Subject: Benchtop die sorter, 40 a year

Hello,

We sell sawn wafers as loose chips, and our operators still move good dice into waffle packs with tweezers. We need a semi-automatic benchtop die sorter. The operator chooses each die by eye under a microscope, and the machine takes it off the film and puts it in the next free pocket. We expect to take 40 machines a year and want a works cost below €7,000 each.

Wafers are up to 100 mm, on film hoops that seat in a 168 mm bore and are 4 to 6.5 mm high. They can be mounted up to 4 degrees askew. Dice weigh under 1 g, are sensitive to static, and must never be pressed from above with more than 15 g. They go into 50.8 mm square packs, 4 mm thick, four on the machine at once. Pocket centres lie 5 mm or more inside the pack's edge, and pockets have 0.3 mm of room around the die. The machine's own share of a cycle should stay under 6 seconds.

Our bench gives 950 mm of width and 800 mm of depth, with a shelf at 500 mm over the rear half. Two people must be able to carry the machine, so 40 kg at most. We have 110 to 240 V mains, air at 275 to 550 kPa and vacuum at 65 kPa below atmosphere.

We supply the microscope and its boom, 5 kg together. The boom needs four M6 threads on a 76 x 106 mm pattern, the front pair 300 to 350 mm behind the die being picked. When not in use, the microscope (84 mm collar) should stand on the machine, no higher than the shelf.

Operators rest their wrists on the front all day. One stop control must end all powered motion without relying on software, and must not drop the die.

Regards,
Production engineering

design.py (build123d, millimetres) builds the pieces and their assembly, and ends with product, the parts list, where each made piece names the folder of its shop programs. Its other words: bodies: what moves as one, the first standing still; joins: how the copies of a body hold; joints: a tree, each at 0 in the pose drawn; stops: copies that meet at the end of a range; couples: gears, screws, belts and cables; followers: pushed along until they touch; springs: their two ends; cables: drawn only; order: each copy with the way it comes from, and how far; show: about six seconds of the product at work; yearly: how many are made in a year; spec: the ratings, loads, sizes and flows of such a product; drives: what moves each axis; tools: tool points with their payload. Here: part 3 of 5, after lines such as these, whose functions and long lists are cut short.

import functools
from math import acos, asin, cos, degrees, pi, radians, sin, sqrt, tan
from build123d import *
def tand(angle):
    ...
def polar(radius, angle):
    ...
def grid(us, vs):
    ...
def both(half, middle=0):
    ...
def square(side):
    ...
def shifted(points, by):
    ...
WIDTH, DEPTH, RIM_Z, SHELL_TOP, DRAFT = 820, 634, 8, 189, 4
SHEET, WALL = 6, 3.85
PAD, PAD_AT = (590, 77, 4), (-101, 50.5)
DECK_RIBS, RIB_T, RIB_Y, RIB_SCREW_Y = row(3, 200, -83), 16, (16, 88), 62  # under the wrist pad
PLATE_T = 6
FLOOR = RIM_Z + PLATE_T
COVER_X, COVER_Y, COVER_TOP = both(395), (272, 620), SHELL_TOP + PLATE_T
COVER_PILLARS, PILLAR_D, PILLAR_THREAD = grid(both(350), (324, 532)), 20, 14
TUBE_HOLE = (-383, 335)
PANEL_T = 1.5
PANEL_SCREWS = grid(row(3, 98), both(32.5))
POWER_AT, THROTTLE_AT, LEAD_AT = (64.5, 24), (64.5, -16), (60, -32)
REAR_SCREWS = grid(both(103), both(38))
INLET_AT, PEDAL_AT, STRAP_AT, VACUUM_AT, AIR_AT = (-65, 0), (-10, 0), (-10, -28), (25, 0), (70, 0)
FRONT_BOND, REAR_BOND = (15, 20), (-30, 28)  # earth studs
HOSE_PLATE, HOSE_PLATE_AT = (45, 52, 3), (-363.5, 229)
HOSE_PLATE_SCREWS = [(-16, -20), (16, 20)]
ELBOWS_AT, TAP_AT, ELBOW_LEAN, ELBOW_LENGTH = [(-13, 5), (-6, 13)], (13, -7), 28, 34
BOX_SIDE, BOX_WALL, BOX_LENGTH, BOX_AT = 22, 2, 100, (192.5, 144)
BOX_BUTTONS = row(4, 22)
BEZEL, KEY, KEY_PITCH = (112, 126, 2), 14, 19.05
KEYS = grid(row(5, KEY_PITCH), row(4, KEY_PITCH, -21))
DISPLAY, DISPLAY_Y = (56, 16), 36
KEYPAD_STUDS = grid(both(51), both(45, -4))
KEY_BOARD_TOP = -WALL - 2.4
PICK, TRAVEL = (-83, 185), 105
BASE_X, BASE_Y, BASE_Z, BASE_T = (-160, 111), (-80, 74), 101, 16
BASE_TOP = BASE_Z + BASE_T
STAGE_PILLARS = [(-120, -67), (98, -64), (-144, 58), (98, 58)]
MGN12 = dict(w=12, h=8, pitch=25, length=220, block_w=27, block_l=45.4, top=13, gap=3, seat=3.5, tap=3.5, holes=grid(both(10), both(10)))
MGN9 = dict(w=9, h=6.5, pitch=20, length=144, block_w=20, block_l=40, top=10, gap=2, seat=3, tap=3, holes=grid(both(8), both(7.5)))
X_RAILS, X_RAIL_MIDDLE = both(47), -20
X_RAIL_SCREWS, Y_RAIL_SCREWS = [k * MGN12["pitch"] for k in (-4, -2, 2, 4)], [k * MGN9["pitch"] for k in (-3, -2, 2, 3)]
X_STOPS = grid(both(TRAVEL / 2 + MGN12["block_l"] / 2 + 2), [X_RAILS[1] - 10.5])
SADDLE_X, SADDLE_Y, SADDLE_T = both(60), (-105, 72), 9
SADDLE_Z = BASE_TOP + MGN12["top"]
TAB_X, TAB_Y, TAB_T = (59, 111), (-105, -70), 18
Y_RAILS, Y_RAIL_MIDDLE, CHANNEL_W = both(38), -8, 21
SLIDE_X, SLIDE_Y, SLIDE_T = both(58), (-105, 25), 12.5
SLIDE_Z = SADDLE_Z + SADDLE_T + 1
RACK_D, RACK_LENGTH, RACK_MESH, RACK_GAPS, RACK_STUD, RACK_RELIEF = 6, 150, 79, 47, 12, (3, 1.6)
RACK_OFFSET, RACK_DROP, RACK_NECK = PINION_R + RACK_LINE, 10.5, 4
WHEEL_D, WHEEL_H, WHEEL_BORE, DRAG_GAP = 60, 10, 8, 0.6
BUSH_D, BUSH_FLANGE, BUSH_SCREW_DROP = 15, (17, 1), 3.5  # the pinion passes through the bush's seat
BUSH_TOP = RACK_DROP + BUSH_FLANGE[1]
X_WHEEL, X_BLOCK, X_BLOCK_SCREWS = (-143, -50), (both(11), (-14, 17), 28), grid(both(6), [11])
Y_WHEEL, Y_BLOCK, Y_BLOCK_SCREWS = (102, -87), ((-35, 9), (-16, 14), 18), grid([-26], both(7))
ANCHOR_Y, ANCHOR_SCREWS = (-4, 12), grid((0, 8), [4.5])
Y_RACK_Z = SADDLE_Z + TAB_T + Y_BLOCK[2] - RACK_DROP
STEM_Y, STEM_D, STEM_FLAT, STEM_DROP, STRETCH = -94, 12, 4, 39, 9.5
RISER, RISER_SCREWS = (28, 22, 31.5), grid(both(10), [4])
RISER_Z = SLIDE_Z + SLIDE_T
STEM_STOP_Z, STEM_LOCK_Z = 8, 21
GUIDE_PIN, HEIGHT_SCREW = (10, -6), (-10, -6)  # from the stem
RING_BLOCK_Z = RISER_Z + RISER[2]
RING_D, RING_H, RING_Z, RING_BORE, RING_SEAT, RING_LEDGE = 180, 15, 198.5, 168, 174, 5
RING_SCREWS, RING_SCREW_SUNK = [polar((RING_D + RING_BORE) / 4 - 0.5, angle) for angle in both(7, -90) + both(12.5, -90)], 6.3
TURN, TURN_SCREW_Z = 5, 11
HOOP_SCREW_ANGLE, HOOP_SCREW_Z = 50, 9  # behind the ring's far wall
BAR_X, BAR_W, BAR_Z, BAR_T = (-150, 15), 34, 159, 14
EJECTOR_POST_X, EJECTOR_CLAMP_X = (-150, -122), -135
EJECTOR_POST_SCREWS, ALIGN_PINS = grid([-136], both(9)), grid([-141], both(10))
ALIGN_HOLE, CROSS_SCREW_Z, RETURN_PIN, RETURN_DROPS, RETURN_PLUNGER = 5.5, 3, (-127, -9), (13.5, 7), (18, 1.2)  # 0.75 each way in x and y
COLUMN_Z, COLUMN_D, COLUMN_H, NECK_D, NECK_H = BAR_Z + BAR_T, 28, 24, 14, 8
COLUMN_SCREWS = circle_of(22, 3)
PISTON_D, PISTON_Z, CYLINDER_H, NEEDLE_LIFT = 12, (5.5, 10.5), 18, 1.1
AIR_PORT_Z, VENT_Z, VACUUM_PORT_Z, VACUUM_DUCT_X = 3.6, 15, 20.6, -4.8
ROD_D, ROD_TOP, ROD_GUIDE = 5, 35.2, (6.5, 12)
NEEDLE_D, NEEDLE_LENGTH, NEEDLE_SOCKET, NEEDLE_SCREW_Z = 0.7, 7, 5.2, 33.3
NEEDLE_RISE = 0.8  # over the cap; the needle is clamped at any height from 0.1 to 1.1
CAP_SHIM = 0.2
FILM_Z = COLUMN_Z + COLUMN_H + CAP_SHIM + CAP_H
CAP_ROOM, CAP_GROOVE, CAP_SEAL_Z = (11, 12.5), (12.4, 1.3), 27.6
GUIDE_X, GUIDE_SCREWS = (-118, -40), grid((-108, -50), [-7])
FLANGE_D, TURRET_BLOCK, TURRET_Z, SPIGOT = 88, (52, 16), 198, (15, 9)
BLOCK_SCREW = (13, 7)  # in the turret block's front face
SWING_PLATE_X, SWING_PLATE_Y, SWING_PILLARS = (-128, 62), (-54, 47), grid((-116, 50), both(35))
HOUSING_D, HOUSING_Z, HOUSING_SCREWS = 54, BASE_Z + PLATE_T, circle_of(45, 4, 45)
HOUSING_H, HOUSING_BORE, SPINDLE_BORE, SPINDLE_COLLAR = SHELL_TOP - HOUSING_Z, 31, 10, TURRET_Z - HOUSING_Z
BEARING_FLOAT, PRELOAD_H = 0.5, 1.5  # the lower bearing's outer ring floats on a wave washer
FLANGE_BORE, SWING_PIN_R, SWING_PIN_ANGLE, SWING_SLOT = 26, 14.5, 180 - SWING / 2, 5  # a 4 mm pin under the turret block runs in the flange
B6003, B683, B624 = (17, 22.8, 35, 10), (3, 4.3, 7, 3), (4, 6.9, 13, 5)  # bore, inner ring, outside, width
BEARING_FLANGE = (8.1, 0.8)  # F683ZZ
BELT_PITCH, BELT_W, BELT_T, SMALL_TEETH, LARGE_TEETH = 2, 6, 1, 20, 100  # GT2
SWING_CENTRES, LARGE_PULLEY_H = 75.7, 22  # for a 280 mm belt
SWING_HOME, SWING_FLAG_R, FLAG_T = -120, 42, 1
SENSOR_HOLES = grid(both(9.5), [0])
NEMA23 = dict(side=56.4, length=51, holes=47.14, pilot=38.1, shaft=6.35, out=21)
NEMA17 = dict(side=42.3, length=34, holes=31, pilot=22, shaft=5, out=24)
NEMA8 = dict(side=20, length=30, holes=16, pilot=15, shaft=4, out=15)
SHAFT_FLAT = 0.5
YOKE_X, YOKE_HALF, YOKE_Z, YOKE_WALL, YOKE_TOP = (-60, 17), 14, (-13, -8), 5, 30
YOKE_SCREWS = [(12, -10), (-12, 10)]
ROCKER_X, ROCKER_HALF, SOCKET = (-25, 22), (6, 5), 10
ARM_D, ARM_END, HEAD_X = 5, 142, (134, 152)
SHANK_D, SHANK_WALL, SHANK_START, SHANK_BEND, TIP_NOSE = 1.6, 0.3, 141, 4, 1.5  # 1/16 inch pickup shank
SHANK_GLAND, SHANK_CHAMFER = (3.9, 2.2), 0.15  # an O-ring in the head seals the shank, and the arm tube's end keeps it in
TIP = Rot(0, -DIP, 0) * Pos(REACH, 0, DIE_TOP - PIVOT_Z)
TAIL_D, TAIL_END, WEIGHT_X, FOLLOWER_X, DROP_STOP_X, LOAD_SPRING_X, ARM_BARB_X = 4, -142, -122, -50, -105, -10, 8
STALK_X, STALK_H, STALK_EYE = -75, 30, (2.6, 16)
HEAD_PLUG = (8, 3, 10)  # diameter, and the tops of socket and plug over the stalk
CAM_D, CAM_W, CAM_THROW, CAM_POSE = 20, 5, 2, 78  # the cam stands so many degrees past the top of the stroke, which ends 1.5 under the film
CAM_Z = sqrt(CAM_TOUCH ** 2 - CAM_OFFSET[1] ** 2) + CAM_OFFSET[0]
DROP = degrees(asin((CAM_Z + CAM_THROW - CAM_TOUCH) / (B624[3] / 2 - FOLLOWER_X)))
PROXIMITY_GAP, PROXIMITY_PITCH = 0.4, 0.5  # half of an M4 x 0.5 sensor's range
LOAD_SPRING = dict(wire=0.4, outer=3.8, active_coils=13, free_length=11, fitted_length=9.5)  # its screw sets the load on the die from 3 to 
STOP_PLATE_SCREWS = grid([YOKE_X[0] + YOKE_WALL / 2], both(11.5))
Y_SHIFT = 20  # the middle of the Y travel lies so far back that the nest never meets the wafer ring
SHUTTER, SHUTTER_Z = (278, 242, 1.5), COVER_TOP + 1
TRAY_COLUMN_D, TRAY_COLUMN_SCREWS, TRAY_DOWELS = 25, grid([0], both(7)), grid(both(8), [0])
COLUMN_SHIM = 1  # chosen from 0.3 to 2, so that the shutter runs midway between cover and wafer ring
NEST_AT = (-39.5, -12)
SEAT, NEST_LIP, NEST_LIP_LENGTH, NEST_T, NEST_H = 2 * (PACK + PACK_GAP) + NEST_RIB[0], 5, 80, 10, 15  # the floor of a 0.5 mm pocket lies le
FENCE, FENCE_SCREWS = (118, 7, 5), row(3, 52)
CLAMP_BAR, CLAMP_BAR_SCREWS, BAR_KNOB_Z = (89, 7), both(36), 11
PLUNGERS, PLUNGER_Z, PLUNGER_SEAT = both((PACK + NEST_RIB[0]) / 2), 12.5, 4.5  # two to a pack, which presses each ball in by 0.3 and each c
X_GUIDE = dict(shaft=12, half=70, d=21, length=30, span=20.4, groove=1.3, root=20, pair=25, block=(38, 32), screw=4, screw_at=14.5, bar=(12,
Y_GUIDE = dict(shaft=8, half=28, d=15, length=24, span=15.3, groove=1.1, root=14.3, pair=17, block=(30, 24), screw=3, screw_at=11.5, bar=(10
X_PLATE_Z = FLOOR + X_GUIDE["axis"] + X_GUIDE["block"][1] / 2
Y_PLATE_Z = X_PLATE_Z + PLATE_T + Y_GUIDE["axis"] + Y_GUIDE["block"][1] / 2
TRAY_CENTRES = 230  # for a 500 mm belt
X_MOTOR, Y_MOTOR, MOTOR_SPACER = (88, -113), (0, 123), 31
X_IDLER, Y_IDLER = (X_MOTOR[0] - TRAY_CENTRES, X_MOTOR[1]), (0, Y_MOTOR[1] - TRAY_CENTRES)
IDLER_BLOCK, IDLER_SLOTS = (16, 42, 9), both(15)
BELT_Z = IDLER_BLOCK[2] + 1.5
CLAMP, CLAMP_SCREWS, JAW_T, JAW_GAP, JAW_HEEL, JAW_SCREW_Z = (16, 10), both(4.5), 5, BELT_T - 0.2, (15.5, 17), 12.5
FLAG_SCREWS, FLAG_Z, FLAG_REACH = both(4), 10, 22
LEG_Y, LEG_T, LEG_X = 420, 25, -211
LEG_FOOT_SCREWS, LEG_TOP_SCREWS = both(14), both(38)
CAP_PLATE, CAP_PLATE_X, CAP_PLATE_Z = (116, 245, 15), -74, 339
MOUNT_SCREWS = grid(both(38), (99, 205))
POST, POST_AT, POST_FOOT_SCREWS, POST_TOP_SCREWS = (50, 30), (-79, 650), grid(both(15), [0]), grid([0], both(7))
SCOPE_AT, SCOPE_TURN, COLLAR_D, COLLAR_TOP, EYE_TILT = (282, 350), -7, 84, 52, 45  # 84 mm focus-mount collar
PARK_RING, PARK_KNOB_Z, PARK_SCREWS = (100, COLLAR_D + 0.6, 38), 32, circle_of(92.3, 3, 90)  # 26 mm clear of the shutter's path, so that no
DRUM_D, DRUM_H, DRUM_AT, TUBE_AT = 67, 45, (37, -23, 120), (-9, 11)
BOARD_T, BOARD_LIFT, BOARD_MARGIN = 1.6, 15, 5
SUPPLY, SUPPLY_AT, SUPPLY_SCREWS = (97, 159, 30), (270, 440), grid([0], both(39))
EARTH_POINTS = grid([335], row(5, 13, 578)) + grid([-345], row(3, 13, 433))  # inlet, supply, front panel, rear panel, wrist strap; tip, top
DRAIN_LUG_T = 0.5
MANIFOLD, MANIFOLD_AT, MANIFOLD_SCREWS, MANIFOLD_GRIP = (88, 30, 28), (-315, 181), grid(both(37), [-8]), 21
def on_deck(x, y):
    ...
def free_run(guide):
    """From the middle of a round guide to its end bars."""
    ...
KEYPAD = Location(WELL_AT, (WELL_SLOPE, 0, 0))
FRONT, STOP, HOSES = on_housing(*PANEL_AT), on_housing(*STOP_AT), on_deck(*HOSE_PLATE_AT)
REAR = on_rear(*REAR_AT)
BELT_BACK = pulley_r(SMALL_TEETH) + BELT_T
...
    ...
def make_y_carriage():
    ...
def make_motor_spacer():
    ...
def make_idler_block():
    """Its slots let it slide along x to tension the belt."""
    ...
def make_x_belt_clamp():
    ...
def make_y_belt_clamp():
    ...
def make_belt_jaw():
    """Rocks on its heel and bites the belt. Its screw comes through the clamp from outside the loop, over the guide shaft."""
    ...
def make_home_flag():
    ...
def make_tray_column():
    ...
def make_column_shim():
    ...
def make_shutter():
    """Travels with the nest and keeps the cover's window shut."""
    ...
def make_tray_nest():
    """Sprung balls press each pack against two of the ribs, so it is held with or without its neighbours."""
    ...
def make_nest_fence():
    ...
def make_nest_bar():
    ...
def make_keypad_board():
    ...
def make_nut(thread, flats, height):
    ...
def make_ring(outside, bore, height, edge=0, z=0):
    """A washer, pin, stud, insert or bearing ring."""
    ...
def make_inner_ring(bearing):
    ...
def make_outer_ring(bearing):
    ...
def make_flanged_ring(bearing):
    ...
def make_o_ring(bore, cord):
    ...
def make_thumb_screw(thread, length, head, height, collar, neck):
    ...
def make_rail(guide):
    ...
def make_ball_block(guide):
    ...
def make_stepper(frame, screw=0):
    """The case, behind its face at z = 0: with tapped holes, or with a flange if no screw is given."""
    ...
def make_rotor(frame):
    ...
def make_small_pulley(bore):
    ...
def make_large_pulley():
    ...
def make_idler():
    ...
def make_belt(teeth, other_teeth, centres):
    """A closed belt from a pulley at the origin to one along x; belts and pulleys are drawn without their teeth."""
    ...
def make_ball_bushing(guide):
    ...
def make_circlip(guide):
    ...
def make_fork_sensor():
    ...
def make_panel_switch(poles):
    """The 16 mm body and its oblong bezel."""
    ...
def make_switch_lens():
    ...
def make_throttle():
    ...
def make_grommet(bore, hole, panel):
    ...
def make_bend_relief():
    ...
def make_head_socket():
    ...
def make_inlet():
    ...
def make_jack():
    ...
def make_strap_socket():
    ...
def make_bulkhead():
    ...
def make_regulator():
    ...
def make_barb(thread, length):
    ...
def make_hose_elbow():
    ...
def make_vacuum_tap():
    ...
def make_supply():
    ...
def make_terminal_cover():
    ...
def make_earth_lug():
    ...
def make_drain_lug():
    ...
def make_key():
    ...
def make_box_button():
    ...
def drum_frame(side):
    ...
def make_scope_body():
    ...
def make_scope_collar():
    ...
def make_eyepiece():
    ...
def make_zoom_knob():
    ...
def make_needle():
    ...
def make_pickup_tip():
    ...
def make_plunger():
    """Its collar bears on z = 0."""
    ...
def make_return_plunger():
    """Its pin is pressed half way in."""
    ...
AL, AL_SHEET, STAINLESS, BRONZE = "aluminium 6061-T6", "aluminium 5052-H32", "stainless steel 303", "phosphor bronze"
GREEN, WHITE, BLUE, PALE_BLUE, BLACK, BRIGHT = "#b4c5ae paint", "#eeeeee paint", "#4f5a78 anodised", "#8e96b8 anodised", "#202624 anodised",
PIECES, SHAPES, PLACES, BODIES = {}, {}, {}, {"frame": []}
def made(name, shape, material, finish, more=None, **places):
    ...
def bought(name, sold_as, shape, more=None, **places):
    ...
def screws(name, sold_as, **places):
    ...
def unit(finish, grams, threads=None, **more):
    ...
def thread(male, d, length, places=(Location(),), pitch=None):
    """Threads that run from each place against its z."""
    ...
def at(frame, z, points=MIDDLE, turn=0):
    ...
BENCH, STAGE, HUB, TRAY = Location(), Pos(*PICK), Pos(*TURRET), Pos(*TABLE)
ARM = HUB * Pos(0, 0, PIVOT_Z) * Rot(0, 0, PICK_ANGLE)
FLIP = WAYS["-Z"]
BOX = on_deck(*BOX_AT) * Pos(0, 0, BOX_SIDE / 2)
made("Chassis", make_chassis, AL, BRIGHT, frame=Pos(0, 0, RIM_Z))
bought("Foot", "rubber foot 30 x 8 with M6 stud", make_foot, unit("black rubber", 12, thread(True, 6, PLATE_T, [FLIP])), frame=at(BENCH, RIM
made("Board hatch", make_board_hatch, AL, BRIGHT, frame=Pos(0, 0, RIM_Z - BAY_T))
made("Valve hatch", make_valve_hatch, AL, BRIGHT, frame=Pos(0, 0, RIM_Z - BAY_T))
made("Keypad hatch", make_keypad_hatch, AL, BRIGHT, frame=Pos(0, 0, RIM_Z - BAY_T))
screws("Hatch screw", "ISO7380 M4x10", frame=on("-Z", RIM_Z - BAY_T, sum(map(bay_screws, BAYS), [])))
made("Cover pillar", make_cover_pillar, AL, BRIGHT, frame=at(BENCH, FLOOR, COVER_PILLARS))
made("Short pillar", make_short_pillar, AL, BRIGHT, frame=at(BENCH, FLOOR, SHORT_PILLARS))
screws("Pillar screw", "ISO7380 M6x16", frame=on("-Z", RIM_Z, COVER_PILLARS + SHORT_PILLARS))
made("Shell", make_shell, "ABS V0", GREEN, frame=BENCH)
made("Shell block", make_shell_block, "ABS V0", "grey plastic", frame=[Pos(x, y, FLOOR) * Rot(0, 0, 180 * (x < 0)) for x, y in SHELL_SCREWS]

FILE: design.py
made("Deck rib", make_deck_rib, "ABS V0", "grey plastic", frame=at(BENCH, FLOOR, grid(DECK_RIBS, [0])))
bought("Shell insert", "INSERT M4x8", (make_ring, 5, 4, 8, 0, -8), frame=on("-Z", FLOOR, SHELL_SCREWS + RIB_SCREWS))
screws("Shell screw", "ISO7380 M4x12", frame=on("-Z", RIM_Z, SHELL_SCREWS + RIB_SCREWS))
made("Top cover", make_top_cover, AL, "#9a9e99 anodised", frame=Pos(0, 0, SHELL_TOP))
screws("Cover screw", "ISO7380 M6x16", frame=on("+Z", COVER_TOP, COVER_PILLARS))
made("Wrist pad", make_wrist_pad, "rubber CR", "#1c2a28 rubber", frame=on_deck(*PAD_AT))
made("Front panel", make_front_panel, AL_SHEET, "#fafafa paint", frame=FRONT)
made("Rear panel", make_rear_panel, AL_SHEET, "#fafafa paint", frame=REAR)
made("Hose plate", make_hose_plate, AL, "#8d9580 anodised", frame=HOSES)
made("Panel boss", make_panel_boss, "ABS V0", "grey plastic", frame=on("-Z", -WALL, PANEL_SCREWS, FRONT) + on("-Z", -WALL, REAR_SCREWS, REAR) + on("-Z", -WALL, HOSE_PLATE_SCREWS, HOSES))
screws("Panel screw", "TAPPING 2.9x13", frame=at(FRONT, PANEL_T, PANEL_SCREWS) + at(REAR, PANEL_T, REAR_SCREWS) + at(HOSES, HOSE_PLATE[2], HOSE_PLATE_SCREWS))
POWER_SWITCH, STOP_SWITCH = "latching push switch 16 mm, 250 V 5 A", "latching stop switch 16 mm, two positive-opening contacts, 30 V 1 A"
bought("Power switch", POWER_SWITCH, (make_panel_switch, 1), unit("#3a2c30 plastic", 12, thread(True, 16, 12, pitch=1)), frame=at(FRONT, PANEL_T, [POWER_AT]))
bought("Power lens", POWER_SWITCH, make_switch_lens, unit("#9a2438 plastic", 1), frame=at(FRONT, PANEL_T, [POWER_AT]))
bought("Stop switch", STOP_SWITCH, (make_panel_switch, 2), unit("#222c3a plastic", 12, thread(True, 16, 12, pitch=1)), frame=STOP)
bought("Stop lens", STOP_SWITCH, make_switch_lens, unit("#4a5c86 plastic", 1), frame=STOP)
bought("Switch nut", "panel nut M16 x 1", (make_nut, 16, 19, 3), unit("black plastic", 1, thread(False, 16, 3, [FLIP], 1)), frame=on("-Z", 0, [POWER_AT], FRONT) + on("-Z", -WALL, frame=STOP))
bought("Eject throttle", "panel needle valve with pointer knob, 3 mm barbs", make_throttle, unit("chrome", 30, thread(True, 10, 8, pitch=0.75)), frame=at(FRONT, PANEL_T, [THROTTLE_AT]))
bought("Lead grommet", "rubber grommet 3 x 5.6", (make_grommet, 3, 5.6, PANEL_T), unit("grey rubber", 0.3, material="rubber"), frame=at(FRONT, 0, [LEAD_AT]))
bought("Lead tie", "cable tie 2.5 mm, as strain relief", (make_ring, 6.5, 2.6, 2.5), unit("white plastic", 0.1), frame=on("-Z", -1.5, [LEAD_AT], FRONT) + on("-Y", BOX_LENGTH / 2 - 5, frame=BOX))
bought("Tube grommet", "rubber grommet 5 x 8", (make_grommet, 5, 8, PLATE_T), unit("grey rubber", 0.5, material="rubber"), frame=at(BENCH, SHELL_TOP, [TUBE_HOLE]))
bought("Mains inlet", "snap-in IEC C14 inlet 250 V with 4 A time-lag fuse", make_inlet, unit("black plastic", 16), frame=at(REAR, PANEL_T, [INLET_AT]))
bought("Pedal socket", "JACK 5.5x2.1", make_jack, frame=at(REAR, PANEL_T, [PEDAL_AT]))
bought("Strap socket", "4 mm earthing socket M8 x 1, for a wrist strap", make_strap_socket, unit("brass", 5, thread(True, 8, 8, pitch=1)), frame=at(REAR, PANEL_T, [STRAP_AT]))
bought("Socket nut", "ISO4035 M8x1", (make_nut, 8, 13, 4), frame=on("-Z", 0, [PEDAL_AT, STRAP_AT], REAR))
bought("Vacuum inlet", "bulkhead fitting for 6 mm tube", make_bulkhead, unit("brass", 14, thread(True, 10, 8, pitch=0.75)), frame=at(REAR, PANEL_T, [VACUUM_AT]))
bought("Filter regulator", "miniature filter regulator 0 to 7 bar, bulkhead outlet", make_regulator, unit("dark grey plastic", 90, thread(True, 10, 8, pitch=0.75)), frame=at(REAR, PANEL_T, [AIR_AT]))
bought("Bulkhead nut", "ISO4035 M10x0.75", (make_nut, 10, 16, 5), frame=on("-Z", 0, [THROTTLE_AT], FRONT) + on("-Z", 0, [VACUUM_AT, AIR_AT], REAR))
bought("Hose elbow", "angled bulkhead hose fitting M5", make_hose_elbow, unit("#6e6440 paint", 7, thread(True, 5, 4)), frame=at(HOSES, HOSE_PLATE[2], ELBOWS_AT))
VACUUM_TAP = "vacuum filter with shut-off knob, M5 bulkhead"
bought("Vacuum filter", VACUUM_TAP, make_vacuum_tap, unit("#a8603c plastic", 12, thread(True, 5, 4)), frame=at(HOSES, HOSE_PLATE[2], [TAP_AT], 15))
bought("Filter knob", VACUUM_TAP, (make_ring, 15, 0, 8, 1.5), unit("#1eb0c8 plastic", 2), frame=on("-Y", -9, [(0, 17)], PLACES["Vacuum filter"][0]))
made("Keypad bezel", make_keypad_bezel, AL_SHEET, "#6c746e anodised", frame=KEYPAD)
made("Display filter", make_display_filter, "acrylic", "#70162c plastic", frame=KEYPAD * Pos(0, DISPLAY_Y, -1.5))
bought("Keypad stud", "STUD M3x16", (make_ring, 3, 0, 16), frame=on("-Z", BEZEL[2], KEYPAD_STUDS, KEYPAD))
bought("Bezel nut", "ISO4032 M3", (make_nut, 3, 5.5, 2.4), frame=on("-Z", -WALL, KEYPAD_STUDS, KEYPAD))
made("Keypad board", make_keypad_board, "FR4", "green", frame=at(KEYPAD, KEY_BOARD_TOP - BOARD_T))
bought("Key", "tactile key switch 12 x 12 with square cap", make_key, unit("#8a928c plastic", 1.5), frame=at(KEYPAD, KEY_BOARD_TOP, KEYS))
bought("Keypad nut", "ISO4032 M3", (make_nut, 3, 5.5, 2.4), frame=on("-Z", KEY_BOARD_TOP - BOARD_T, KEYPAD_STUDS, KEYPAD))
made("Button box", make_button_box, "aluminium 6063-T6", BLACK, frame=BOX)
made("Box front cap", make_box_front_cap, "ABS", "white plastic", frame=on("+Y", -BOX_LENGTH / 2, frame=BOX))
made("Box rear cap", make_box_rear_cap, "ABS", "black plastic", frame=on("-Y", BOX_LENGTH / 2, frame=BOX))
bought("Bend relief", "rubber bend relief for a 3 mm lead", make_bend_relief, unit("black rubber", 0.5, material="rubber"), frame=on("+Y", BOX_LENGTH / 2 + 2, frame=BOX))
bought("Box button", "snap-in push button 10 mm, 24 V 50 mA", make_box_button, unit("#7d8682 plastic", 2), frame=at(BOX, BOX_SIDE / 2, grid([0], BOX_BUTTONS)))

# Optics
LEG_FOOT, CAP_PLATE_AT = Pos(LEG_X, LEG_Y + LEG_T / 2, COVER_TOP), Pos(CAP_PLATE_X, LEG_Y, CAP_PLATE_Z)
SCOPE, MICROSCOPE = Pos(*SCOPE_AT, COVER_TOP) * Rot(0, 0, SCOPE_TURN), "stereo zoom microscope pod, 84 mm collar, 45 degree eyepieces"
made("Optics post", make_optics_post, AL, WHITE, frame=Pos(*POST_AT, FLOOR))
screws("Post screw", "ISO7380 M6x16", frame=on("-Z", RIM_Z, shifted(POST_FOOT_SCREWS, POST_AT)))
made("Angled leg", make_angled_leg, AL, WHITE, frame=LEG_FOOT)
screws("Leg screw", "ISO7380 M6x16", frame=on("-Z", -PLATE_T, grid(LEG_FOOT_SCREWS, [0]), LEG_FOOT))
made("Cap plate", make_cap_plate, AL, WHITE, frame=CAP_PLATE_AT)
screws("Cap front screw", "ISO4762 M6x20", frame=at(CAP_PLATE_AT, CAP_PLATE[2] - 6, grid(LEG_TOP_SCREWS, [LEG_T / 2])))
screws("Cap rear screw", "ISO4762 M6x25", frame=at(Pos(*POST_AT, CAP_PLATE_Z), CAP_PLATE[2], POST_TOP_SCREWS))
screws("Mount screw", "ISO4762 M6x12", frame=at(CAP_PLATE_AT, CAP_PLATE[2], MOUNT_SCREWS))
bought("Microscope collar", MICROSCOPE, make_scope_collar, unit("#16181a paint", 420), frame=SCOPE)
bought("Microscope body", MICROSCOPE, make_scope_body, unit("#e4e6e8 paint", 800), frame=SCOPE)
bought("Eyepiece", MICROSCOPE, make_eyepiece, unit("#2e2c2a paint", 90), frame=[SCOPE * drum_frame(side) * Pos(side * TUBE_AT[0], TUBE_AT[1], DRUM_H) for side in (-1, 1)])
bought("Zoom knob", MICROSCOPE, make_zoom_knob, unit("#3a3432 plastic", 15), frame=radial(49, 67, (0, 180), frame=SCOPE))
PARK = Pos(*SCOPE_AT, COVER_TOP)
made("Park ring", make_park_ring, AL, BLACK, frame=PARK)
screws("Park ring screw", "ISO7380 M4x12", frame=on("-Z", -PLATE_T, PARK_SCREWS, PARK))
bought("Park knob", "knurled thumb screw M4 x 10, nylon tip", (make_thumb_screw, 4, 10, 15, 15, 7, 3), unit("steel", 18, thread(True, 4, 10)), frame=radial(COLLAR_D / 2 + 10, PARK_KNOB_Z, [-90], frame=PARK))

# Wafer stage
X_GUIDEWAY, Y_GUIDEWAY = "miniature ball guide MGN12H, rail 220", "miniature ball guide MGN9H, rail 144"
SADDLE_TOP, X_RACK_Z = SADDLE_Z + SADDLE_T, SADDLE_Z + SADDLE_T / 2
X_PINION, Y_PINION = STAGE * Pos(*X_WHEEL, X_RACK_Z) * Rot(0, 0, -90), STAGE * Pos(*Y_WHEEL, Y_RACK_Z)
X_RACK = STAGE * Plane((X_WHEEL[0] + RACK_MESH, X_WHEEL[1] - RACK_OFFSET, X_RACK_Z), (0, 1, 0), (-1, 0, 0)).location
Y_RACK = STAGE * Plane((Y_WHEEL[0] - RACK_OFFSET, Y_WHEEL[1] + RACK_MESH, Y_RACK_Z), (1, 0, 0), (0, -1, 0)).location
RISER_AT, RING = STAGE * Pos(0, STEM_Y, RISER_Z), STAGE * Pos(0, 0, RING_Z)
made("Stage base", make_stage_base, AL, BLUE, frame=at(STAGE, BASE_Z))
screws("Base screw", "ISO4762 M6x20", frame=at(STAGE, BASE_TOP - 7, STAGE_PILLARS))
bought("Lower rail", X_GUIDEWAY, (make_rail, MGN12), unit("steel", 143), frame=at(STAGE, BASE_TOP, grid([X_RAIL_MIDDLE], X_RAILS)))
bought("Lower ball block", X_GUIDEWAY, (make_ball_block, MGN12), unit("steel", 54, thread(False, 3, MGN12["tap"], on("+Z", MGN12["top"], MGN12["holes"]))), saddle=at(STAGE, BASE_TOP, grid([0], X_RAILS)))
screws("Lower rail screw", "ISO4762 M3x8", frame=at(STAGE * Pos(X_RAIL_MIDDLE, 0), BASE_TOP + MGN12["seat"], grid(X_RAIL_SCREWS, X_RAILS)))
bought("Stop pin", "ISO2338 4x16", (make_ring, 4, 0, 16, 0.4), frame=at(STAGE, BASE_TOP - 7, X_STOPS))
made("Saddle", make_saddle, AL, PALE_BLUE, saddle=at(STAGE, SADDLE_Z))
screws("Saddle screw", "ISO4762 M3x8", saddle=at(STAGE, SADDLE_TOP - 4, X_BLOCK_HOLES))
bought("Upper rail", Y_GUIDEWAY, (make_rail, MGN9), unit("steel", 55), saddle=at(STAGE, SADDLE_TOP, grid(Y_RAILS, [Y_RAIL_MIDDLE]), 90))
bought("Upper ball block", Y_GUIDEWAY, (make_ball_block, MGN9), unit("steel", 26, thread(False, 3, MGN9["tap"], on("+Z", MGN9["top"], MGN9["holes"]))), slide=at(STAGE, SADDLE_TOP, grid(Y_RAILS, [Y_RAIL_MIDDLE]), 90))
screws("Upper rail screw", "ISO4762 M3x8", saddle=at(STAGE * Pos(0, Y_RAIL_MIDDLE), SADDLE_TOP + MGN9["seat"], grid(Y_RAILS, Y_RAIL_SCREWS)))
made("Upper slide", make_upper_slide, AL, PALE_BLUE, slide=at(STAGE, SLIDE_Z))
screws("Slide screw", "ISO10642 M3x6", slide=at(STAGE, RISER_Z, Y_BLOCK_HOLES))
made("X drive block", make_x_drive_block, AL, BLUE, frame=at(STAGE, BASE_TOP, [X_WHEEL]))
made("Y drive block", make_y_drive_block, AL, BLUE, saddle=at(STAGE, SADDLE_Z + TAB_T, [Y_WHEEL]))
screws("Drive block screw", "ISO4762 M4x16", frame=on("-Z", BASE_Z + 8, shifted(X_BLOCK_SCREWS, X_WHEEL), STAGE), saddle=on("-Z", SADDLE_Z + 10, shifted(Y_BLOCK_SCREWS, Y_WHEEL), STAGE))
made("Pinion bush", make_pinion_bush, BRONZE, "bronze", frame=X_PINION, saddle=Y_PINION)
screws("Bush screw", "ISO4026 M3x4", frame=radial(BUSH_D / 2 + 4, RACK_DROP - BUSH_SCREW_DROP, [-90], frame=X_PINION), saddle=radial(BUSH_D / 2 + 4, RACK_DROP - BUSH_SCREW_DROP, [90], frame=Y_PINION))
made("Pinion", make_pinion, "alloy steel 42CrMo4", "blackened steel", x_wheel=X_PINION, y_wheel=Y_PINION)
bought("Drag washer", "DIN137 M5", (make_ring, 10, 5.3, 0.5), frame=at(X_PINION, BUSH_TOP), saddle=at(Y_PINION, BUSH_TOP))  # a spring washer pressed nearly flat, drawn flat
made("Handwheel", make_handwheel, AL, BLACK, x_wheel=at(X_PINION, BUSH_TOP + DRAG_GAP), y_wheel=at(Y_PINION, BUSH_TOP + DRAG_GAP))
screws("Handwheel screw", "ISO4026 M3x5", x_wheel=radial(7, 4.2, [0], frame=PLACES["Handwheel"][0]), y_wheel=radial(7, 4.2, [0], frame=PLACES["Handwheel"][1]))
made("Rack", make_rack, STAINLESS, "stainless steel", {"threads": thread(True, 4, RACK_STUD - RACK_RELIEF[1], [Pos(0, 0, -RACK_RELIEF[1])])}, saddle=X_RACK, slide=Y_RACK)
bought("Rack nut", "ISO4035 M4", (make_nut, 4, 7, 2.2), saddle=at(X_RACK, -RACK_NECK), slide=at(Y_RACK, -RACK_NECK))
PIECES["Saddle"]["threads"] = thread(False, 4, 10, on("-X", SADDLE_X[0], [(X_WHEEL[1] - RACK_OFFSET, SADDLE_T / 2)]))
made("Rack anchor", make_rack_anchor, AL, PALE_BLUE, {"threads": thread(False, 4, 10, on("-Y", ANCHOR_Y[0], [(Y_WHEEL[0] - RACK_OFFSET - SLIDE_X[1], Y_RACK_Z - SLIDE_Z)]))}, slide=STAGE * Pos(SLIDE_X[1], 0, SLIDE_Z))
screws("Anchor screw", "ISO4762 M3x16", slide=on("+X", 10, ANCHOR_SCREWS, PLACES["Rack anchor"][0]))
made("Riser", make_riser, AL, PALE_BLUE, slide=RISER_AT)
screws("Riser screw", "ISO4762 M3x12", slide=on("-Z", -6, RISER_SCREWS, RISER_AT))
screws("Stem stop screw", "ISO4762 M4x6", slide=on("-Y", -RISER[1] / 2, [(0, STEM_STOP_Z)], RISER_AT))
bought("Film lock knob", "knurled thumb screw M4 x 8", (make_thumb_screw, 4, 8, 10, 4, 6, 1), unit("steel", 3, thread(True, 4, 8)), film_lock=on("-Y", -STEM_FLAT - 8, [(0, STEM_LOCK_Z)], RISER_AT))
made("Ring stem", make_ring_stem, STAINLESS, "stainless steel", ring=at(RISER_AT, RISER[2]))
made("Ring block", make_ring_block, AL, "#f4f4f4 paint", ring=at(STAGE, RING_BLOCK_Z))

bought("Guide pin", "ISO2338 4x28", (make_ring, 4, 0, 28, 0.4), ring=on("-Z", RISER[2] + 8, [GUIDE_PIN], RISER_AT))
screws("Height screw", "ISO4026 M4x20", ring=at(RISER_AT, RISER[2] + 20, [HEIGHT_SCREW]))
made("Wafer ring", make_wafer_ring, AL, BRIGHT, ring=RING)
screws("Ring screw", "ISO4762 M3x12", ring=on("-Z", RING_BLOCK_Z + RING_SCREW_SUNK, RING_SCREWS, STAGE))
made("Turn ring", make_turn_ring, AL, BRIGHT, turn_ring=at(RING, RING_LEDGE))
bought("Turn lock knob", "knurled thumb screw M3 x 6", (make_thumb_screw, 3, 6, 7, 3, 6, 1), unit("steel", 1.5, thread(True, 3, 6)), turn_lock=radial(RING_D / 2, TURN_SCREW_Z, [0], frame=RING))
bought("Hoop clamp knob", "knurled thumb screw M3 x 8", (make_thumb_screw, 3, 8, 7, 3, 6, 1), unit("steel", 1.6, thread(True, 3, 8)), turn_ring=radial(RING_BORE / 2 + 8, HOOP_SCREW_Z, [HOOP_SCREW_ANGLE], frame=RING))

# Ejector
COLUMN = STAGE * Pos(0, 0, COLUMN_Z)
made("Ejector post", make_ejector_post, AL, BLUE, frame=at(STAGE, BASE_TOP))
screws("Ejector post screw", "ISO4762 M4x16", frame=on("-Z", BASE_Z + 8, EJECTOR_POST_SCREWS, STAGE))
bought("Align pin", "ISO2338 4x20", (make_ring, 4, 0, 20, 0.4), frame=at(STAGE, BAR_Z - 8, ALIGN_PINS))
made("Ejector bar", make_ejector_bar, AL, PALE_BLUE, frame=at(STAGE, BAR_Z))
bought("Bar clamp knob", "knurled knob 27 mm with M6 x 25 stud", (make_thumb_screw, 6, 25, 27, 15, 15, 3), unit("#26302e plastic", 22, thread(True, 6, 25)), frame=COLUMN * Pos(EJECTOR_CLAMP_X, 0))
bought("Align screw", "knurled thumb screw M4 x 10", (make_thumb_screw, 4, 10, 15, 15, 7, 3), unit("steel", 18, thread(True, 4, 10)), frame=on("-X", ALIGN_PINS[0][0] - 12, [(y, -BAR_T / 2) for _, y in ALIGN_PINS], COLUMN))
bought("Cross screw", "knurled thumb screw M3 x 6, head 12", (make_thumb_screw, 3, 6, 12, 3, 6, 3), unit("steel", 3.5, thread(True, 3, 6)), frame=on("+Y", ALIGN_PINS[1][1] + 8, [(ALIGN_PINS[1][0], BAR_Z + CROSS_SCREW_Z)], STAGE))
bought("Return pin", "ISO2338 4x26", (make_ring, 4, 0, 26, 0.4), frame=on("-Z", BAR_Z + 9, [RETURN_PIN], STAGE))
bought("Return plunger", "spring plunger M5 x 18, stroke 2.3, 11 to 40 N", make_return_plunger, unit("blackened steel", 2, thread(True, 5, RETURN_PLUNGER[0])), frame=[radial(2 + sum(RETURN_PLUNGER), BAR_Z - drop, [angle], frame=STAGE * Pos(*RETURN_PIN))[0] for angle, drop in zip((180, 90), RETURN_DROPS)])
made("Hose guide", make_hose_guide, "acetal (POM)", "#22282c plastic", frame=COLUMN)
screws("Hose guide screw", "ISO7380 M3x16", frame=at(COLUMN, 9, GUIDE_SCREWS))
made("Ejector column", make_ejector_column, AL, "#30363a anodised", frame=COLUMN)
screws("Column screw", "ISO4762 M3x16", frame=on("-Z", 4 - BAR_T, COLUMN_SCREWS, COLUMN))
bought("Column seal", "ORING 13x1.5", (make_o_ring, 13, 1.5), frame=at(COLUMN, 0.6))
made("Ejector guide", make_ejector_guide, BRONZE, "bronze", frame=at(COLUMN, COLUMN_H + NECK_H - ROD_GUIDE[1]))
made("Ejector piston", make_ejector_piston, STAINLESS, "stainless steel", needle=COLUMN)
bought("Piston seal", "ORING 9x1.5", (make_o_ring, 9, 1.5), needle=at(COLUMN, sum(PISTON_Z) / 2))
made("Ejector spring", make_ejector_spring, "stainless steel 304", "stainless steel", frame=at(COLUMN, PISTON_Z[1]))
bought("Needle", "carbide ejector needle 0.7 mm, 10 degree taper", make_needle, {"finish": "steel"}, needle=at(STAGE, FILM_Z + NEEDLE_RISE - NEEDLE_LIFT - NEEDLE_LENGTH))
screws("Needle screw", "ISO4026 M2x2", needle=radial(NEEDLE_D / 2 + 2, NEEDLE_SCREW_Z, (0, 180), frame=COLUMN))
bought("Cap seal", "ORING 12x1", (make_o_ring, 12, 1), frame=at(COLUMN, CAP_SEAL_Z))
bought("Cap shim", "shim ring DIN 988 14 x 20 x 0.2", (make_ring, 20, NECK_D + 0.05, CAP_SHIM), {"finish": "steel"}, frame=at(COLUMN, COLUMN_H))
made("Ejector cap", make_ejector_cap, STAINLESS, "stainless steel", frame=at(COLUMN, COLUMN_H + CAP_SHIM))
bought("Small barb", "hose barb M3", (make_barb, 3, 3), unit("brass", 0.5, thread(True, 3, 3)), frame=on("-X", -COLUMN_D / 2, grid([0], (AIR_PORT_Z, VACUUM_PORT_Z)), COLUMN), arm=ARM * Pos(ARM_BARB_X, 0, ROCKER_HALF[1]))

# Turret and swing drive
HOUSING = HUB * Pos(0, 0, HOUSING_Z)
SWING_MOTOR, TRAY_X_MOTOR = HOUSING * Pos(-SWING_CENTRES, 0) * FLIP, TRAY * Pos(*X_MOTOR, FLOOR + MOTOR_SPACER) * FLIP
TRAY_Y_MOTOR, LIFT_MOTOR = TRAY * Pos(*Y_MOTOR, X_PLATE_Z), ARM * Pos(YOKE_X[0], 0, CAM_Z) * WAYS["+X"]
LARGE_STEPPER = "stepper motor NEMA 23, 1.8 degrees, 24 V 1 A, 0.55 N m"
made("Swing plate", make_swing_plate, AL, BRIGHT, frame=at(HUB, BASE_Z))
screws("Swing plate screw", "ISO7380 M6x16", frame=at(HOUSING, 0, SWING_PILLARS))
made("Turret housing", make_turret_housing, AL, BRIGHT, frame=HOUSING)
screws("Housing screw", "ISO7380 M4x12", frame=on("-Z", -PLATE_T, HOUSING_SCREWS, HOUSING))
made("Turret flange", make_turret_flange, AL, BRIGHT, frame=at(HOUSING, HOUSING_H))
screws("Flange screw", "ISO10642 M4x12", frame=at(HUB, COVER_TOP, HOUSING_SCREWS))
SPINDLE_SEATS = [HOUSING * Pos(0, 0, BEARING_FLOAT), HOUSING * Pos(0, 0, HOUSING_H - B6003[3])]
bought("Spindle bearing outer", "BEARING 6003", (make_outer_ring, B6003), frame=SPINDLE_SEATS)
bought("Spindle bearing inner", "BEARING 6003", (make_inner_ring, B6003), turret=SPINDLE_SEATS)
bought("Preload washer", "wave spring washer 29 x 34.5 for a 35 mm bearing, 3 free, 80 N at 1.5", (make_ring, 34.5, 29, PRELOAD_H), unit("blackened steel", 1), frame=at(SPINDLE_SEATS[0], B6003[3]))  # drawn as the room it takes
made("Spindle spacer", make_spindle_spacer, AL, BRIGHT, turret=HOUSING)
made("Spindle", make_spindle, "steel C45", "blackened steel", {"threads": thread(True, 17, 9, [Pos(0, 0, 1 - LARGE_PULLEY_H)], 1)}, turret=HOUSING)
bought("Large pulley", "timing pulley GT2, 100 teeth, bore 17", make_large_pulley, unit(BRIGHT, 85, thread(False, 4, 6, radial(14.5, 12.5, [-90]))), turret=at(HOUSING, -LARGE_PULLEY_H))
screws("Large pulley screw", "ISO4026 M4x6", turret=radial(14, 12.5 - LARGE_PULLEY_H, [-90], frame=HOUSING))
made("Swing flag", make_swing_flag, AL_SHEET, BRIGHT, turret=at(HOUSING, -LARGE_PULLEY_H - FLAG_T, turn=SWING_HOME))
bought("Spindle nut", "lock nut M17 x 1", (make_nut, 17, 24, 5), unit("zinc steel", 10, thread(False, 17, 5, [FLIP], 1)), turret=on("-Z", -LARGE_PULLEY_H - FLAG_T, frame=HOUSING))
bought("Swing motor", LARGE_STEPPER, (make_stepper, NEMA23), unit("black paint", 583), frame=SWING_MOTOR)
bought("Swing rotor", LARGE_STEPPER, (make_rotor, NEMA23), unit("steel", 17), swing_rotor=SWING_MOTOR)
screws("Swing motor screw", "ISO4762 M4x16", frame=on("-Z", -5, square(NEMA23["holes"]), SWING_MOTOR))
bought("Swing motor washer", "ISO7089 M4", (make_ring, 9, 4.3, 0.8), frame=at(SWING_MOTOR, PLATE_T, square(NEMA23["holes"])))
bought("Swing motor nut", "ISO4032 M4", (make_nut, 4, 7, 3.2), frame=at(SWING_MOTOR, PLATE_T + 0.8, square(NEMA23["holes"])))
bought("Swing belt", "timing belt GT2 280 x 6", (make_belt, LARGE_TEETH, SMALL_TEETH, SWING_CENTRES), unit("black rubber", 3, material="rubber"), frame=at(HOUSING, 1.5 - LARGE_PULLEY_H, turn=180))
made("Turret block", make_turret_block, AL, BRIGHT, turret=at(HUB, TURRET_Z))
screws("Turret screw", "ISO4026 M4x8", turret=on("-Y", -15, [(0, TURRET_Z + 4.5)], HUB))
screws("Block screw", "ISO7380 M3x6", turret=on("-Y", -TURRET_BLOCK[0] / 2, [BLOCK_SCREW], PLACES["Turret block"][0]))
bought("Swing pin", "ISO2338 4x14", (make_ring, 4, 0, 14, 0.4), turret=on("-Z", TURRET_Z + 6, [polar(SWING_PIN_R, SWING_PIN_ANGLE)], HUB))

# Pickup arm and its lift
PIVOT_SEATS = on("-Y", YOKE_HALF + BEARING_FLANGE[1], frame=ARM) + on("+Y", -YOKE_HALF - BEARING_FLANGE[1], frame=ARM)
FOLLOWER, SMALL_STEPPER = on("+X", FOLLOWER_X - B624[3] / 2, frame=ARM), "stepper motor NEMA 8, 1.8 degrees, 24 V 0.4 A, 0.016 N m"
LIFT_ROTOR = LIFT_MOTOR * Rot(0, 0, CAM_POSE)
CAM = LIFT_ROTOR * Pos(0, 0, FOLLOWER_X - CAM_W / 2 - YOKE_X[0])
made("Yoke", make_yoke, AL, BRIGHT, turret=ARM)
screws("Yoke screw", "ISO4762 M3x10", turret=at(ARM, YOKE_Z[1], YOKE_SCREWS[:1]) + at(ARM, YOKE_Z[1] + DRAIN_LUG_T, YOKE_SCREWS[1:]))
bought("Pivot bearing outer", "flanged ball bearing F683ZZ", (make_flanged_ring, B683), unit("steel", 0.4), turret=PIVOT_SEATS)
bought("Pivot bearing inner", "flanged ball bearing F683ZZ", (make_inner_ring, B683), unit("steel", 0.15), arm=PIVOT_SEATS)
bought("Pivot pin", "ISO2338 3x30", (make_ring, 3, 0, 30, 0.3), arm=on("-Y", 15, frame=ARM))
made("Rocker", make_rocker, AL, BRIGHT, arm=ARM)
made("Arm tube", make_arm_tube, "stainless steel 304", "#4c504e paint", arm=on("+X", ROCKER_X[1] - SOCKET, frame=ARM))
made("Pickup head", make_pickup_head, AL, BRIGHT, arm=ARM * Pos(HEAD_X[0], 0))
bought("Shank seal", "ORING 1.5x1.5", (make_o_ring, 1.5, 1.5), arm=on("+X", ARM_END + SHANK_GLAND[1] / 2, frame=ARM))
made("Tip shank", make_tip_shank, "stainless steel 304", "stainless steel", arm=ARM * Pos(SHANK_START, 0))
screws("Shank screw", "ISO4026 M2x3", arm=ARM * Pos(HEAD_X[1] - 4, 0, 3 + SHANK_D / 2))
bought("Pickup tip", "conductive rubber pickup tip, 0.8 mm bore, for a 1/16 inch shank", make_pickup_tip, unit("black rubber", 0.03, material="rubber"), arm=ARM * TIP)  # a second tip, with a 0.5 mm bore for small dice, is packed loose and not drawn
made("Tail rod", make_tail_rod, "aluminium 7075-T6", BLACK, arm=on("+X", TAIL_END, frame=ARM))
made("Trim weight", make_trim_weight, AL, BLACK, arm=on("-X", WEIGHT_X, frame=ARM))
screws("Trim screw", "ISO4026 M2x3", arm=ARM * Pos(WEIGHT_X - 9, 0, 3 + TAIL_D / 2))
bought("Follower inner", "BEARING 624", (make_inner_ring, B624), arm=FOLLOWER)
bought("Follower outer", "BEARING 624", (make_outer_ring, B624), follower=FOLLOWER)
made("Load spring", make_load_spring, "stainless steel 304", "stainless steel", turret=ARM * Pos(LOAD_SPRING_X, 0, YOKE_Z[1] - 3))
screws("Load screw", "ISO4026 M5x5", arm=at(PLACES["Load spring"][0], LOAD_SPRING["fitted_length"] + 5))
bought("Lift motor", SMALL_STEPPER, (make_stepper, NEMA8, 2), unit("#7c807c paint", 56, thread(False, 2, 5, on("+Z", 0, square(NEMA8["holes"])))), turret=LIFT_MOTOR)
bought("Lift rotor", SMALL_STEPPER, (make_rotor, NEMA8), unit("steel", 4), cam=LIFT_ROTOR)
screws("Lift motor screw", "ISO4762 M2x8", turret=at(LIFT_MOTOR, YOKE_WALL, square(NEMA8["holes"])))
made("Lift cam", make_lift_cam, "steel C45", "blackened steel", cam=CAM)
screws("Cam screw", "ISO4026 M2.5x6", cam=on("+Y", NEMA8["shaft"] / 2 - SHAFT_FLAT + 6, [(0, CAM_W / 2)], CAM))
made("Stop plate", make_stop_plate, AL, BRIGHT, {"threads": thread(False, 3, 3, on("+Z", 3, [(DROP_STOP_X, 0)])) + thread(False, 4, 3, on("+Z", 3, [(FOLLOWER_X, 0)]), PROXIMITY_PITCH)}, turret=at(ARM, YOKE_TOP))
screws("Stop plate screw", "ISO4762 M2x8", turret=at(ARM, YOKE_TOP + 3, STOP_PLATE_SCREWS))
bought("Drop stop screw", "knurled adjusting screw M3 x 35", (make_thumb_screw, 3, 35, 6, 3, 4, 0.5), unit("steel", 2.5, thread(True, 3, 35)), turret=ARM * Pos(DROP_STOP_X, 0, 35 + TAIL_D / 2 + (1.2 - DROP_STOP_X) * tand(DROP) + 0.02))
bought("Drop stop nut", "ISO4032 M3", (make_nut, 3, 5.5, 2.4), turret=ARM * Pos(DROP_STOP_X, 0, YOKE_TOP + 3))
bought("Lift home sensor", "inductive proximity sensor M4 x 0.5, 12 long, 5 V", (make_ring, 4, 0, 12, 0.3), unit("steel", 1, thread(True, 4, 12, [FLIP], PROXIMITY_PITCH)), turret=ARM * Pos(FOLLOWER_X, 0, CAM_Z + CAM_THROW + CAM_D / 2 + PROXIMITY_GAP))
bought("Lift home nut", "lock nut M4 x 0.5", (make_nut, 4, 6, 2), unit("steel", 0.3, thread(False, 4, 2, [FLIP], PROXIMITY_PITCH)), turret=ARM * Pos(FOLLOWER_X, 0, YOKE_TOP + 3))
made("Lead stalk", make_lead_stalk, "stainless steel 304", "stainless steel", turret=ARM * Pos(STALK_X, 0, YOKE_TOP))
STALK_TOP, HEAD_CONNECTOR = ARM * Pos(STALK_X, 0, YOKE_TOP + STALK_H), "keyed push-pull connector 8 mm, 8 poles, 30 V 1.5 A"
bought("Head socket", HEAD_CONNECTOR, make_head_socket, unit("#77786e plastic", 1), turret=STALK_TOP)
bought("Head plug", HEAD_CONNECTOR, (make_ring, HEAD_PLUG[0], 0, HEAD_PLUG[2] - HEAD_PLUG[1], 1, HEAD_PLUG[1]), unit("#77786e plastic", 1), turret=STALK_TOP)

# Tray table
X_DECK, Y_DECK = TRAY * Pos(0, 0, FLOOR), TRAY * Pos(0, 0, X_PLATE_Z + PLATE_T)
Y_POSE = Pos(0, -Y_SHIFT)
X_BLOCKS, Y_BLOCKS = at(X_DECK, X_GUIDE["axis"], X_BUSHINGS), at(Y_DECK * Y_POSE, Y_GUIDE["axis"], Y_BUSHINGS, 90)
X_CLAMP, Y_CLAMP = X_DECK * Pos(0, X_MOTOR[1] - BELT_BACK, BELT_Z), Y_DECK * Y_POSE * Pos(BELT_BACK, 0, BELT_Z) * Rot(0, 0, 90)
NEST = TRAY * Pos(*NEST_AT, SHUTTER_Z + SHUTTER[2])


def round_guide(axis, guide, middle, blocks, fixed, moving, shapes):
    """Bars, shafts and bumpers on one body, and three bushings in their blocks on the other."""
    bars = at(middle, 0, grid(both(free_run(guide) + guide["bar"][0] / 2), [0]))
    shafts = grid(both(guide["half"]), [guide["axis"]])
    made(f"{axis} end bar", shapes[0], AL, BRIGHT, **{fixed: bars})
    screws(f"{axis} bar screw", "ISO4762 M4x25", **{fixed: [place for bar in bars for place in at(bar, 19.5, grid([0], both(guide["feet"])))]})
    made(f"{axis} shaft", shapes[1], "hardened shaft steel", "steel", **{fixed: on("+X", 0, shafts, middle)})  # sold ground to h6, with a 60 HRC skin
    screws(f"{axis} shaft screw", "ISO4026 M4x6", **{fixed: [place for bar in bars for place in at(bar, guide["bar"][2], grid([0], both(guide["half"])))]})
    made(f"{axis} bumper", shapes[2], "rubber NBR", "black rubber", **{fixed: on("+X", -free_run(guide), shafts[:1], middle) + on("-X", free_run(guide), shafts[:1], middle)})
    made(f"{axis} bushing block", shapes[3], AL, BRIGHT, **{moving: blocks})
    bought(f"{axis} ball bushing", f"linear ball bushing LM{guide['shaft']}UU", (make_ball_bushing, guide), {"finish": "steel", "material": "bearing steel 100Cr6"}, **{moving: [place * WAYS["+X"] for place in blocks]})
    bought(f"{axis} circlip", f"retaining clip, circlip DIN 471 {guide['d']}", (make_circlip, guide), unit("blackened steel", 0.8, flexible=True, material="spring steel"), **{moving: [clip for place in blocks for clip in radial(guide["span"] / 2, 0, (0, 180), frame=place)]})


round_guide("X", X_GUIDE, X_DECK * Pos(-TRAVEL / 2, 0), X_BLOCKS, "frame", "x_carriage", (make_x_end_bar, make_x_shaft, make_x_bumper, make_x_bushing_block))
round_guide("Y", Y_GUIDE, Y_DECK * Rot(0, 0, 90), Y_BLOCKS, "x_carriage", "y_carriage", (make_y_end_bar, make_y_shaft, make_y_bumper, make_y_bushing_block))
made("X carriage", make_x_carriage, AL, BRIGHT, x_carriage=at(TRAY, X_PLATE_Z))
screws("X block screw", "ISO10642 M4x12", x_carriage=at(Y_DECK, 0, X_BUSHING_SCREWS))
made("Y carriage", make_y_carriage, AL, BRIGHT, y_carriage=at(TRAY * Y_POSE, Y_PLATE_Z))
screws("Y block screw", "ISO4762 M3x12", y_carriage=at(TRAY * Y_POSE, Y_PLATE_Z + PLATE_T, Y_BUSHING_SCREWS[:-1]) + at(TRAY * Y_POSE, Y_PLATE_Z + PLATE_T + DRAIN_LUG_T, Y_BUSHING_SCREWS[-1:]))
bought("Tray X motor", LARGE_STEPPER, (make_stepper, NEMA23), unit("black paint", 583), frame=TRAY_X_MOTOR)
bought("Tray X rotor", LARGE_STEPPER, (make_rotor, NEMA23), unit("steel", 17), x_rotor=TRAY_X_MOTOR)
made("Motor spacer", make_motor_spacer, AL, BRIGHT, frame=at(TRAY_X_MOTOR, 0, square(NEMA23["holes"])))
screws("Tray X motor screw", "ISO4762 M4x40", frame=on("-Z", -5, square(NEMA23["holes"]), TRAY_X_MOTOR))
MIDDLE_STEPPER = "stepper motor NEMA 17, 1.8 degrees, 24 V 0.8 A, 0.22 N m"
bought("Tray Y motor", MIDDLE_STEPPER, (make_stepper, NEMA17, 3), unit("black paint", 212, thread(False, 3, 5, on("+Z", 0, square(NEMA17["holes"])))), x_carriage=TRAY_Y_MOTOR)
bought("Tray Y rotor", MIDDLE_STEPPER, (make_rotor, NEMA17), unit("steel", 8), y_rotor=TRAY_Y_MOTOR)
screws("Tray Y motor screw", "ISO10642 M3x10", x_carriage=at(TRAY_Y_MOTOR, PLATE_T, square(NEMA17["holes"])))
PULLEY = unit(BRIGHT, 5, thread(False, 3, 4.8, radial(8, 4, [90])))
PULLEYS = dict(swing_rotor=SWING_MOTOR * Pos(0, 0, 6), x_rotor=TRAY_X_MOTOR * Pos(0, 0, 6), y_rotor=TRAY_Y_MOTOR * Pos(0, 0, 8))
bought("Motor pulley", "timing pulley GT2, 20 teeth, bore 6.35", (make_small_pulley, NEMA23["shaft"]), PULLEY, swing_rotor=PULLEYS["swing_rotor"], x_rotor=PULLEYS["x_rotor"])
bought("Y motor pulley", "timing pulley GT2, 20 teeth, bore 5", (make_small_pulley, NEMA17["shaft"]), PULLEY, y_rotor=PULLEYS["y_rotor"])
screws("Pulley screw", "ISO4026 M3x5", **{body: radial(frame["shaft"] / 2 - SHAFT_FLAT + 5, 4, [90], frame=place) for (body, place), frame in zip(PULLEYS.items(), (NEMA23, NEMA23, NEMA17))})
IDLERS = [X_DECK * Pos(*X_IDLER, IDLER_BLOCK[2]), Y_DECK * Pos(*Y_IDLER, IDLER_BLOCK[2])]
made("Idler block", make_idler_block, AL, BRIGHT, frame=at(X_DECK, 0, [X_IDLER]), x_carriage=at(Y_DECK, 0, [Y_IDLER], 90))
bought("Idler block washer", "ISO7089 M4", (make_ring, 9, 4.3, 0.8), frame=at(X_DECK, IDLER_BLOCK[2], X_IDLER_SCREWS), x_carriage=at(Y_DECK, IDLER_BLOCK[2], Y_IDLER_SCREWS))

screws("Idler block screw", "ISO4762 M4x16", frame=at(X_DECK, IDLER_BLOCK[2] + 0.8, X_IDLER_SCREWS), x_carriage=at(Y_DECK, IDLER_BLOCK[2] + 0.8, Y_IDLER_SCREWS))
bought("Idler sleeve", "ball-bearing idler pulley GT2, 20 teeth", (make_ring, 8, 5.1, 9.5), unit("steel", 2), frame=IDLERS[0], x_carriage=IDLERS[1])
bought("Idler", "ball-bearing idler pulley GT2, 20 teeth", make_idler, unit(BRIGHT, 4), x_idler=IDLERS[0], y_idler=IDLERS[1])
screws("Idler screw", "ISO4762 M5x16", frame=at(IDLERS[0], 9.5), x_carriage=at(IDLERS[1], 9.5))
bought("Tray belt", "timing belt GT2 500 x 6", (make_belt, SMALL_TEETH, SMALL_TEETH, TRAY_CENTRES), unit("black rubber", 5, material="rubber"), frame=at(X_DECK, BELT_Z, [X_IDLER]), x_carriage=at(Y_DECK, BELT_Z, [Y_IDLER], 90))
made("X belt clamp", make_x_belt_clamp, AL, BRIGHT, x_carriage=X_CLAMP)
made("Y belt clamp", make_y_belt_clamp, AL, BRIGHT, y_carriage=Y_CLAMP)
screws("Clamp screw", "ISO10642 M3x12", x_carriage=at(Y_DECK, 0, X_CLAMP_SCREWS), y_carriage=at(TRAY * Y_POSE, Y_PLATE_Z + PLATE_T, Y_CLAMP_SCREWS))
made("Belt jaw", make_belt_jaw, AL, BRIGHT, x_carriage=X_CLAMP, y_carriage=Y_CLAMP)
screws("Jaw screw", "ISO7380 M3x16", x_carriage=on("-Y", -CLAMP[1], [(0, JAW_SCREW_Z)], X_CLAMP), y_carriage=on("-Y", -CLAMP[1], [(0, JAW_SCREW_Z)], Y_CLAMP))
FLAGS = [on("+Y", guide["block"][0] / 2, [(0, FLAG_Z - guide["axis"])], blocks[2])[0] for guide, blocks in ((X_GUIDE, X_BLOCKS), (Y_GUIDE, Y_BLOCKS))]
made("Home flag", make_home_flag, AL_SHEET, BRIGHT, x_carriage=FLAGS[0], y_carriage=FLAGS[1])
screws("Flag screw", "ISO4762 M2.5x5", x_carriage=at(FLAGS[0], FLAG_T, grid(FLAG_SCREWS, [0])), y_carriage=at(FLAGS[1], FLAG_T, grid(FLAG_SCREWS, [0])))
SENSORS = [HUB * SWING_SENSOR * Pos(0, 0, BASE_Z) * FLIP, X_DECK * X_SENSOR, Y_DECK * Y_SENSOR]
bought("Home sensor", "slotted optical switch 5 V, 5 mm gap", make_fork_sensor, unit("black plastic", 3), frame=SENSORS[:2], x_carriage=SENSORS[2])
screws("Sensor screw", "ISO4762 M3x8", frame=at(SENSORS[0], 3, SENSOR_HOLES) + at(SENSORS[1], 3, SENSOR_HOLES), x_carriage=at(SENSORS[2], 3, SENSOR_HOLES))
made("Tray column", make_tray_column, AL, BRIGHT, y_carriage=at(TRAY, Y_PLATE_Z + PLATE_T))
screws("Tray column screw", "ISO7380 M4x12", y_carriage=on("-Z", Y_PLATE_Z, TRAY_COLUMN_SCREWS, TRAY))
bought("Tray dowel", "ISO2338 3x14", (make_ring, 3, 0, 14, 0.3), y_carriage=on("-Z", Y_PLATE_Z + 14, TRAY_DOWELS, TRAY) + at(TRAY, SHUTTER_Z - COLUMN_SHIM - 7, TRAY_DOWELS))
made("Column shim", make_column_shim, AL_SHEET, BRIGHT, y_carriage=at(TRAY, SHUTTER_Z - COLUMN_SHIM))
made("Shutter", make_shutter, AL_SHEET, "#24282a anodised", y_carriage=at(TRAY, SHUTTER_Z))
made("Tray nest", make_tray_nest, AL, "#303436 anodised", y_carriage=NEST)
screws("Nest screw", "ISO10642 M4x20", y_carriage=at(TRAY, SHUTTER_Z + SHUTTER[2] + NEST_T, TRAY_COLUMN_SCREWS))
made("Nest fence", make_nest_fence, AL, "#f4f4f4 paint", y_carriage=NEST * Pos(0, (SEAT + FENCE[1]) / 2, NEST_T))
screws("Fence screw", "ISO4762 M3x10", y_carriage=at(PLACES["Nest fence"][0], FENCE[2], grid(FENCE_SCREWS, [0])))
made("Nest bar", make_nest_bar, AL, "#f4f4f4 paint", y_carriage=NEST * Pos(0, -SEAT / 2))
screws("Nest bar screw", "ISO10642 M3x12", y_carriage=on("-Y", -SEAT / 2 - CLAMP_BAR[1], grid(CLAMP_BAR_SCREWS, [NEST_T / 2]), NEST))
bought("Nest knob", "knurled thumb screw M3 x 6", (make_thumb_screw, 3, 6, 7, 3, 6, 1), unit("steel", 1.5, thread(True, 3, 6)), y_carriage=radial(CLAMP_BAR[0] / 2, BAR_KNOB_Z, (0, 180), frame=NEST * Pos(0, -(SEAT + CLAMP_BAR[1]) / 2)))
bought("Tray plunger", "press-in spring ball plunger 3 x 4 with collar, 1.8 to 3.5 N", make_plunger, unit("steel", 0.2), y_carriage=[place for angle in range(0, 360, 90) for place in on("-X", SEAT / 2, grid(PLUNGERS, [PLUNGER_Z]), NEST * Rot(0, 0, angle))])

# Electrics and air
AIR, SUPPLY_UNIT = Pos(*MANIFOLD_AT, RIM_Z), "enclosed power supply 110 to 240 V in, 24 V 150 W out"
bought("Power supply", SUPPLY_UNIT, make_supply, unit("zinc steel", 480, thread(False, 3, 5, on("-Z", 0, SUPPLY_SCREWS))), frame=Pos(*SUPPLY_AT, FLOOR))
bought("Terminal cover", SUPPLY_UNIT, make_terminal_cover, unit("clear", 3), frame=Pos(*SUPPLY_AT, FLOOR))
bought("Supply washer", "plain washer 3.2 x 9 x 1", (make_ring, 9, 3.2, 1), {"finish": "zinc steel"}, frame=on("-Z", RIM_Z, shifted(SUPPLY_SCREWS, SUPPLY_AT)))
screws("Supply screw", "ISO7380 M3x10", frame=on("-Z", RIM_Z - 1, shifted(SUPPLY_SCREWS, SUPPLY_AT)))  # 3 mm into the case at most
BONDS = on("-Z", 0, [FRONT_BOND], FRONT) + on("-Z", 0, [REAR_BOND], REAR)
EARTH_SEATS = at(BENCH, FLOOR, EARTH_POINTS) + [LEG_FOOT * Pos(0, 0, -PLATE_T) * FLIP * Rot(0, 0, 90)]
LUGS = [seat * Pos(0, 0, 0.5) for seat in EARTH_SEATS] + [bond * Pos(0, 0, 6.9) for bond in BONDS]
*CHASSIS_LUGS, COVER_LUG, FRONT_LUG, REAR_LUG = LUGS
bought("Earth stud", "STUD M4x16", (make_ring, 4, 0, 16), frame=[bond * Pos(0, 0, -PANEL_T) for bond in BONDS])
bought("Earth lug", "ring terminal M4", make_earth_lug, unit("brass", 1), frame=LUGS)
bought("Toothed washer", "toothed lock washer DIN 6798 M4", (make_ring, 8, 4.3, 0.5), unit("zinc steel", 0.1), frame=EARTH_SEATS + BONDS + at(FRONT_LUG, 0.8) + at(REAR_LUG, 0.8))  # all but the last two bite into chassis, cover or panel
bought("Earth nut", "ISO4032 M4", (make_nut, 4, 7, 3.2), frame=[bond * Pos(0, 0, z) for z in (0.5, 3.7, 8.2) for bond in BONDS])
screws("Earth screw", "ISO4762 M4x8", frame=[seat * Pos(0, 0, 1.3) for seat in EARTH_SEATS[:-1]])
screws("Cover earth screw", "ISO4762 M4x6", frame=at(COVER_LUG, 0.8))
bought("Drain lug", "ring terminal M3", make_drain_lug, unit("brass", 0.3), turret=at(ARM, YOKE_Z[1], YOKE_SCREWS[1:]), y_carriage=at(TRAY * Y_POSE, Y_PLATE_Z + PLATE_T, Y_BUSHING_SCREWS[-1:]))
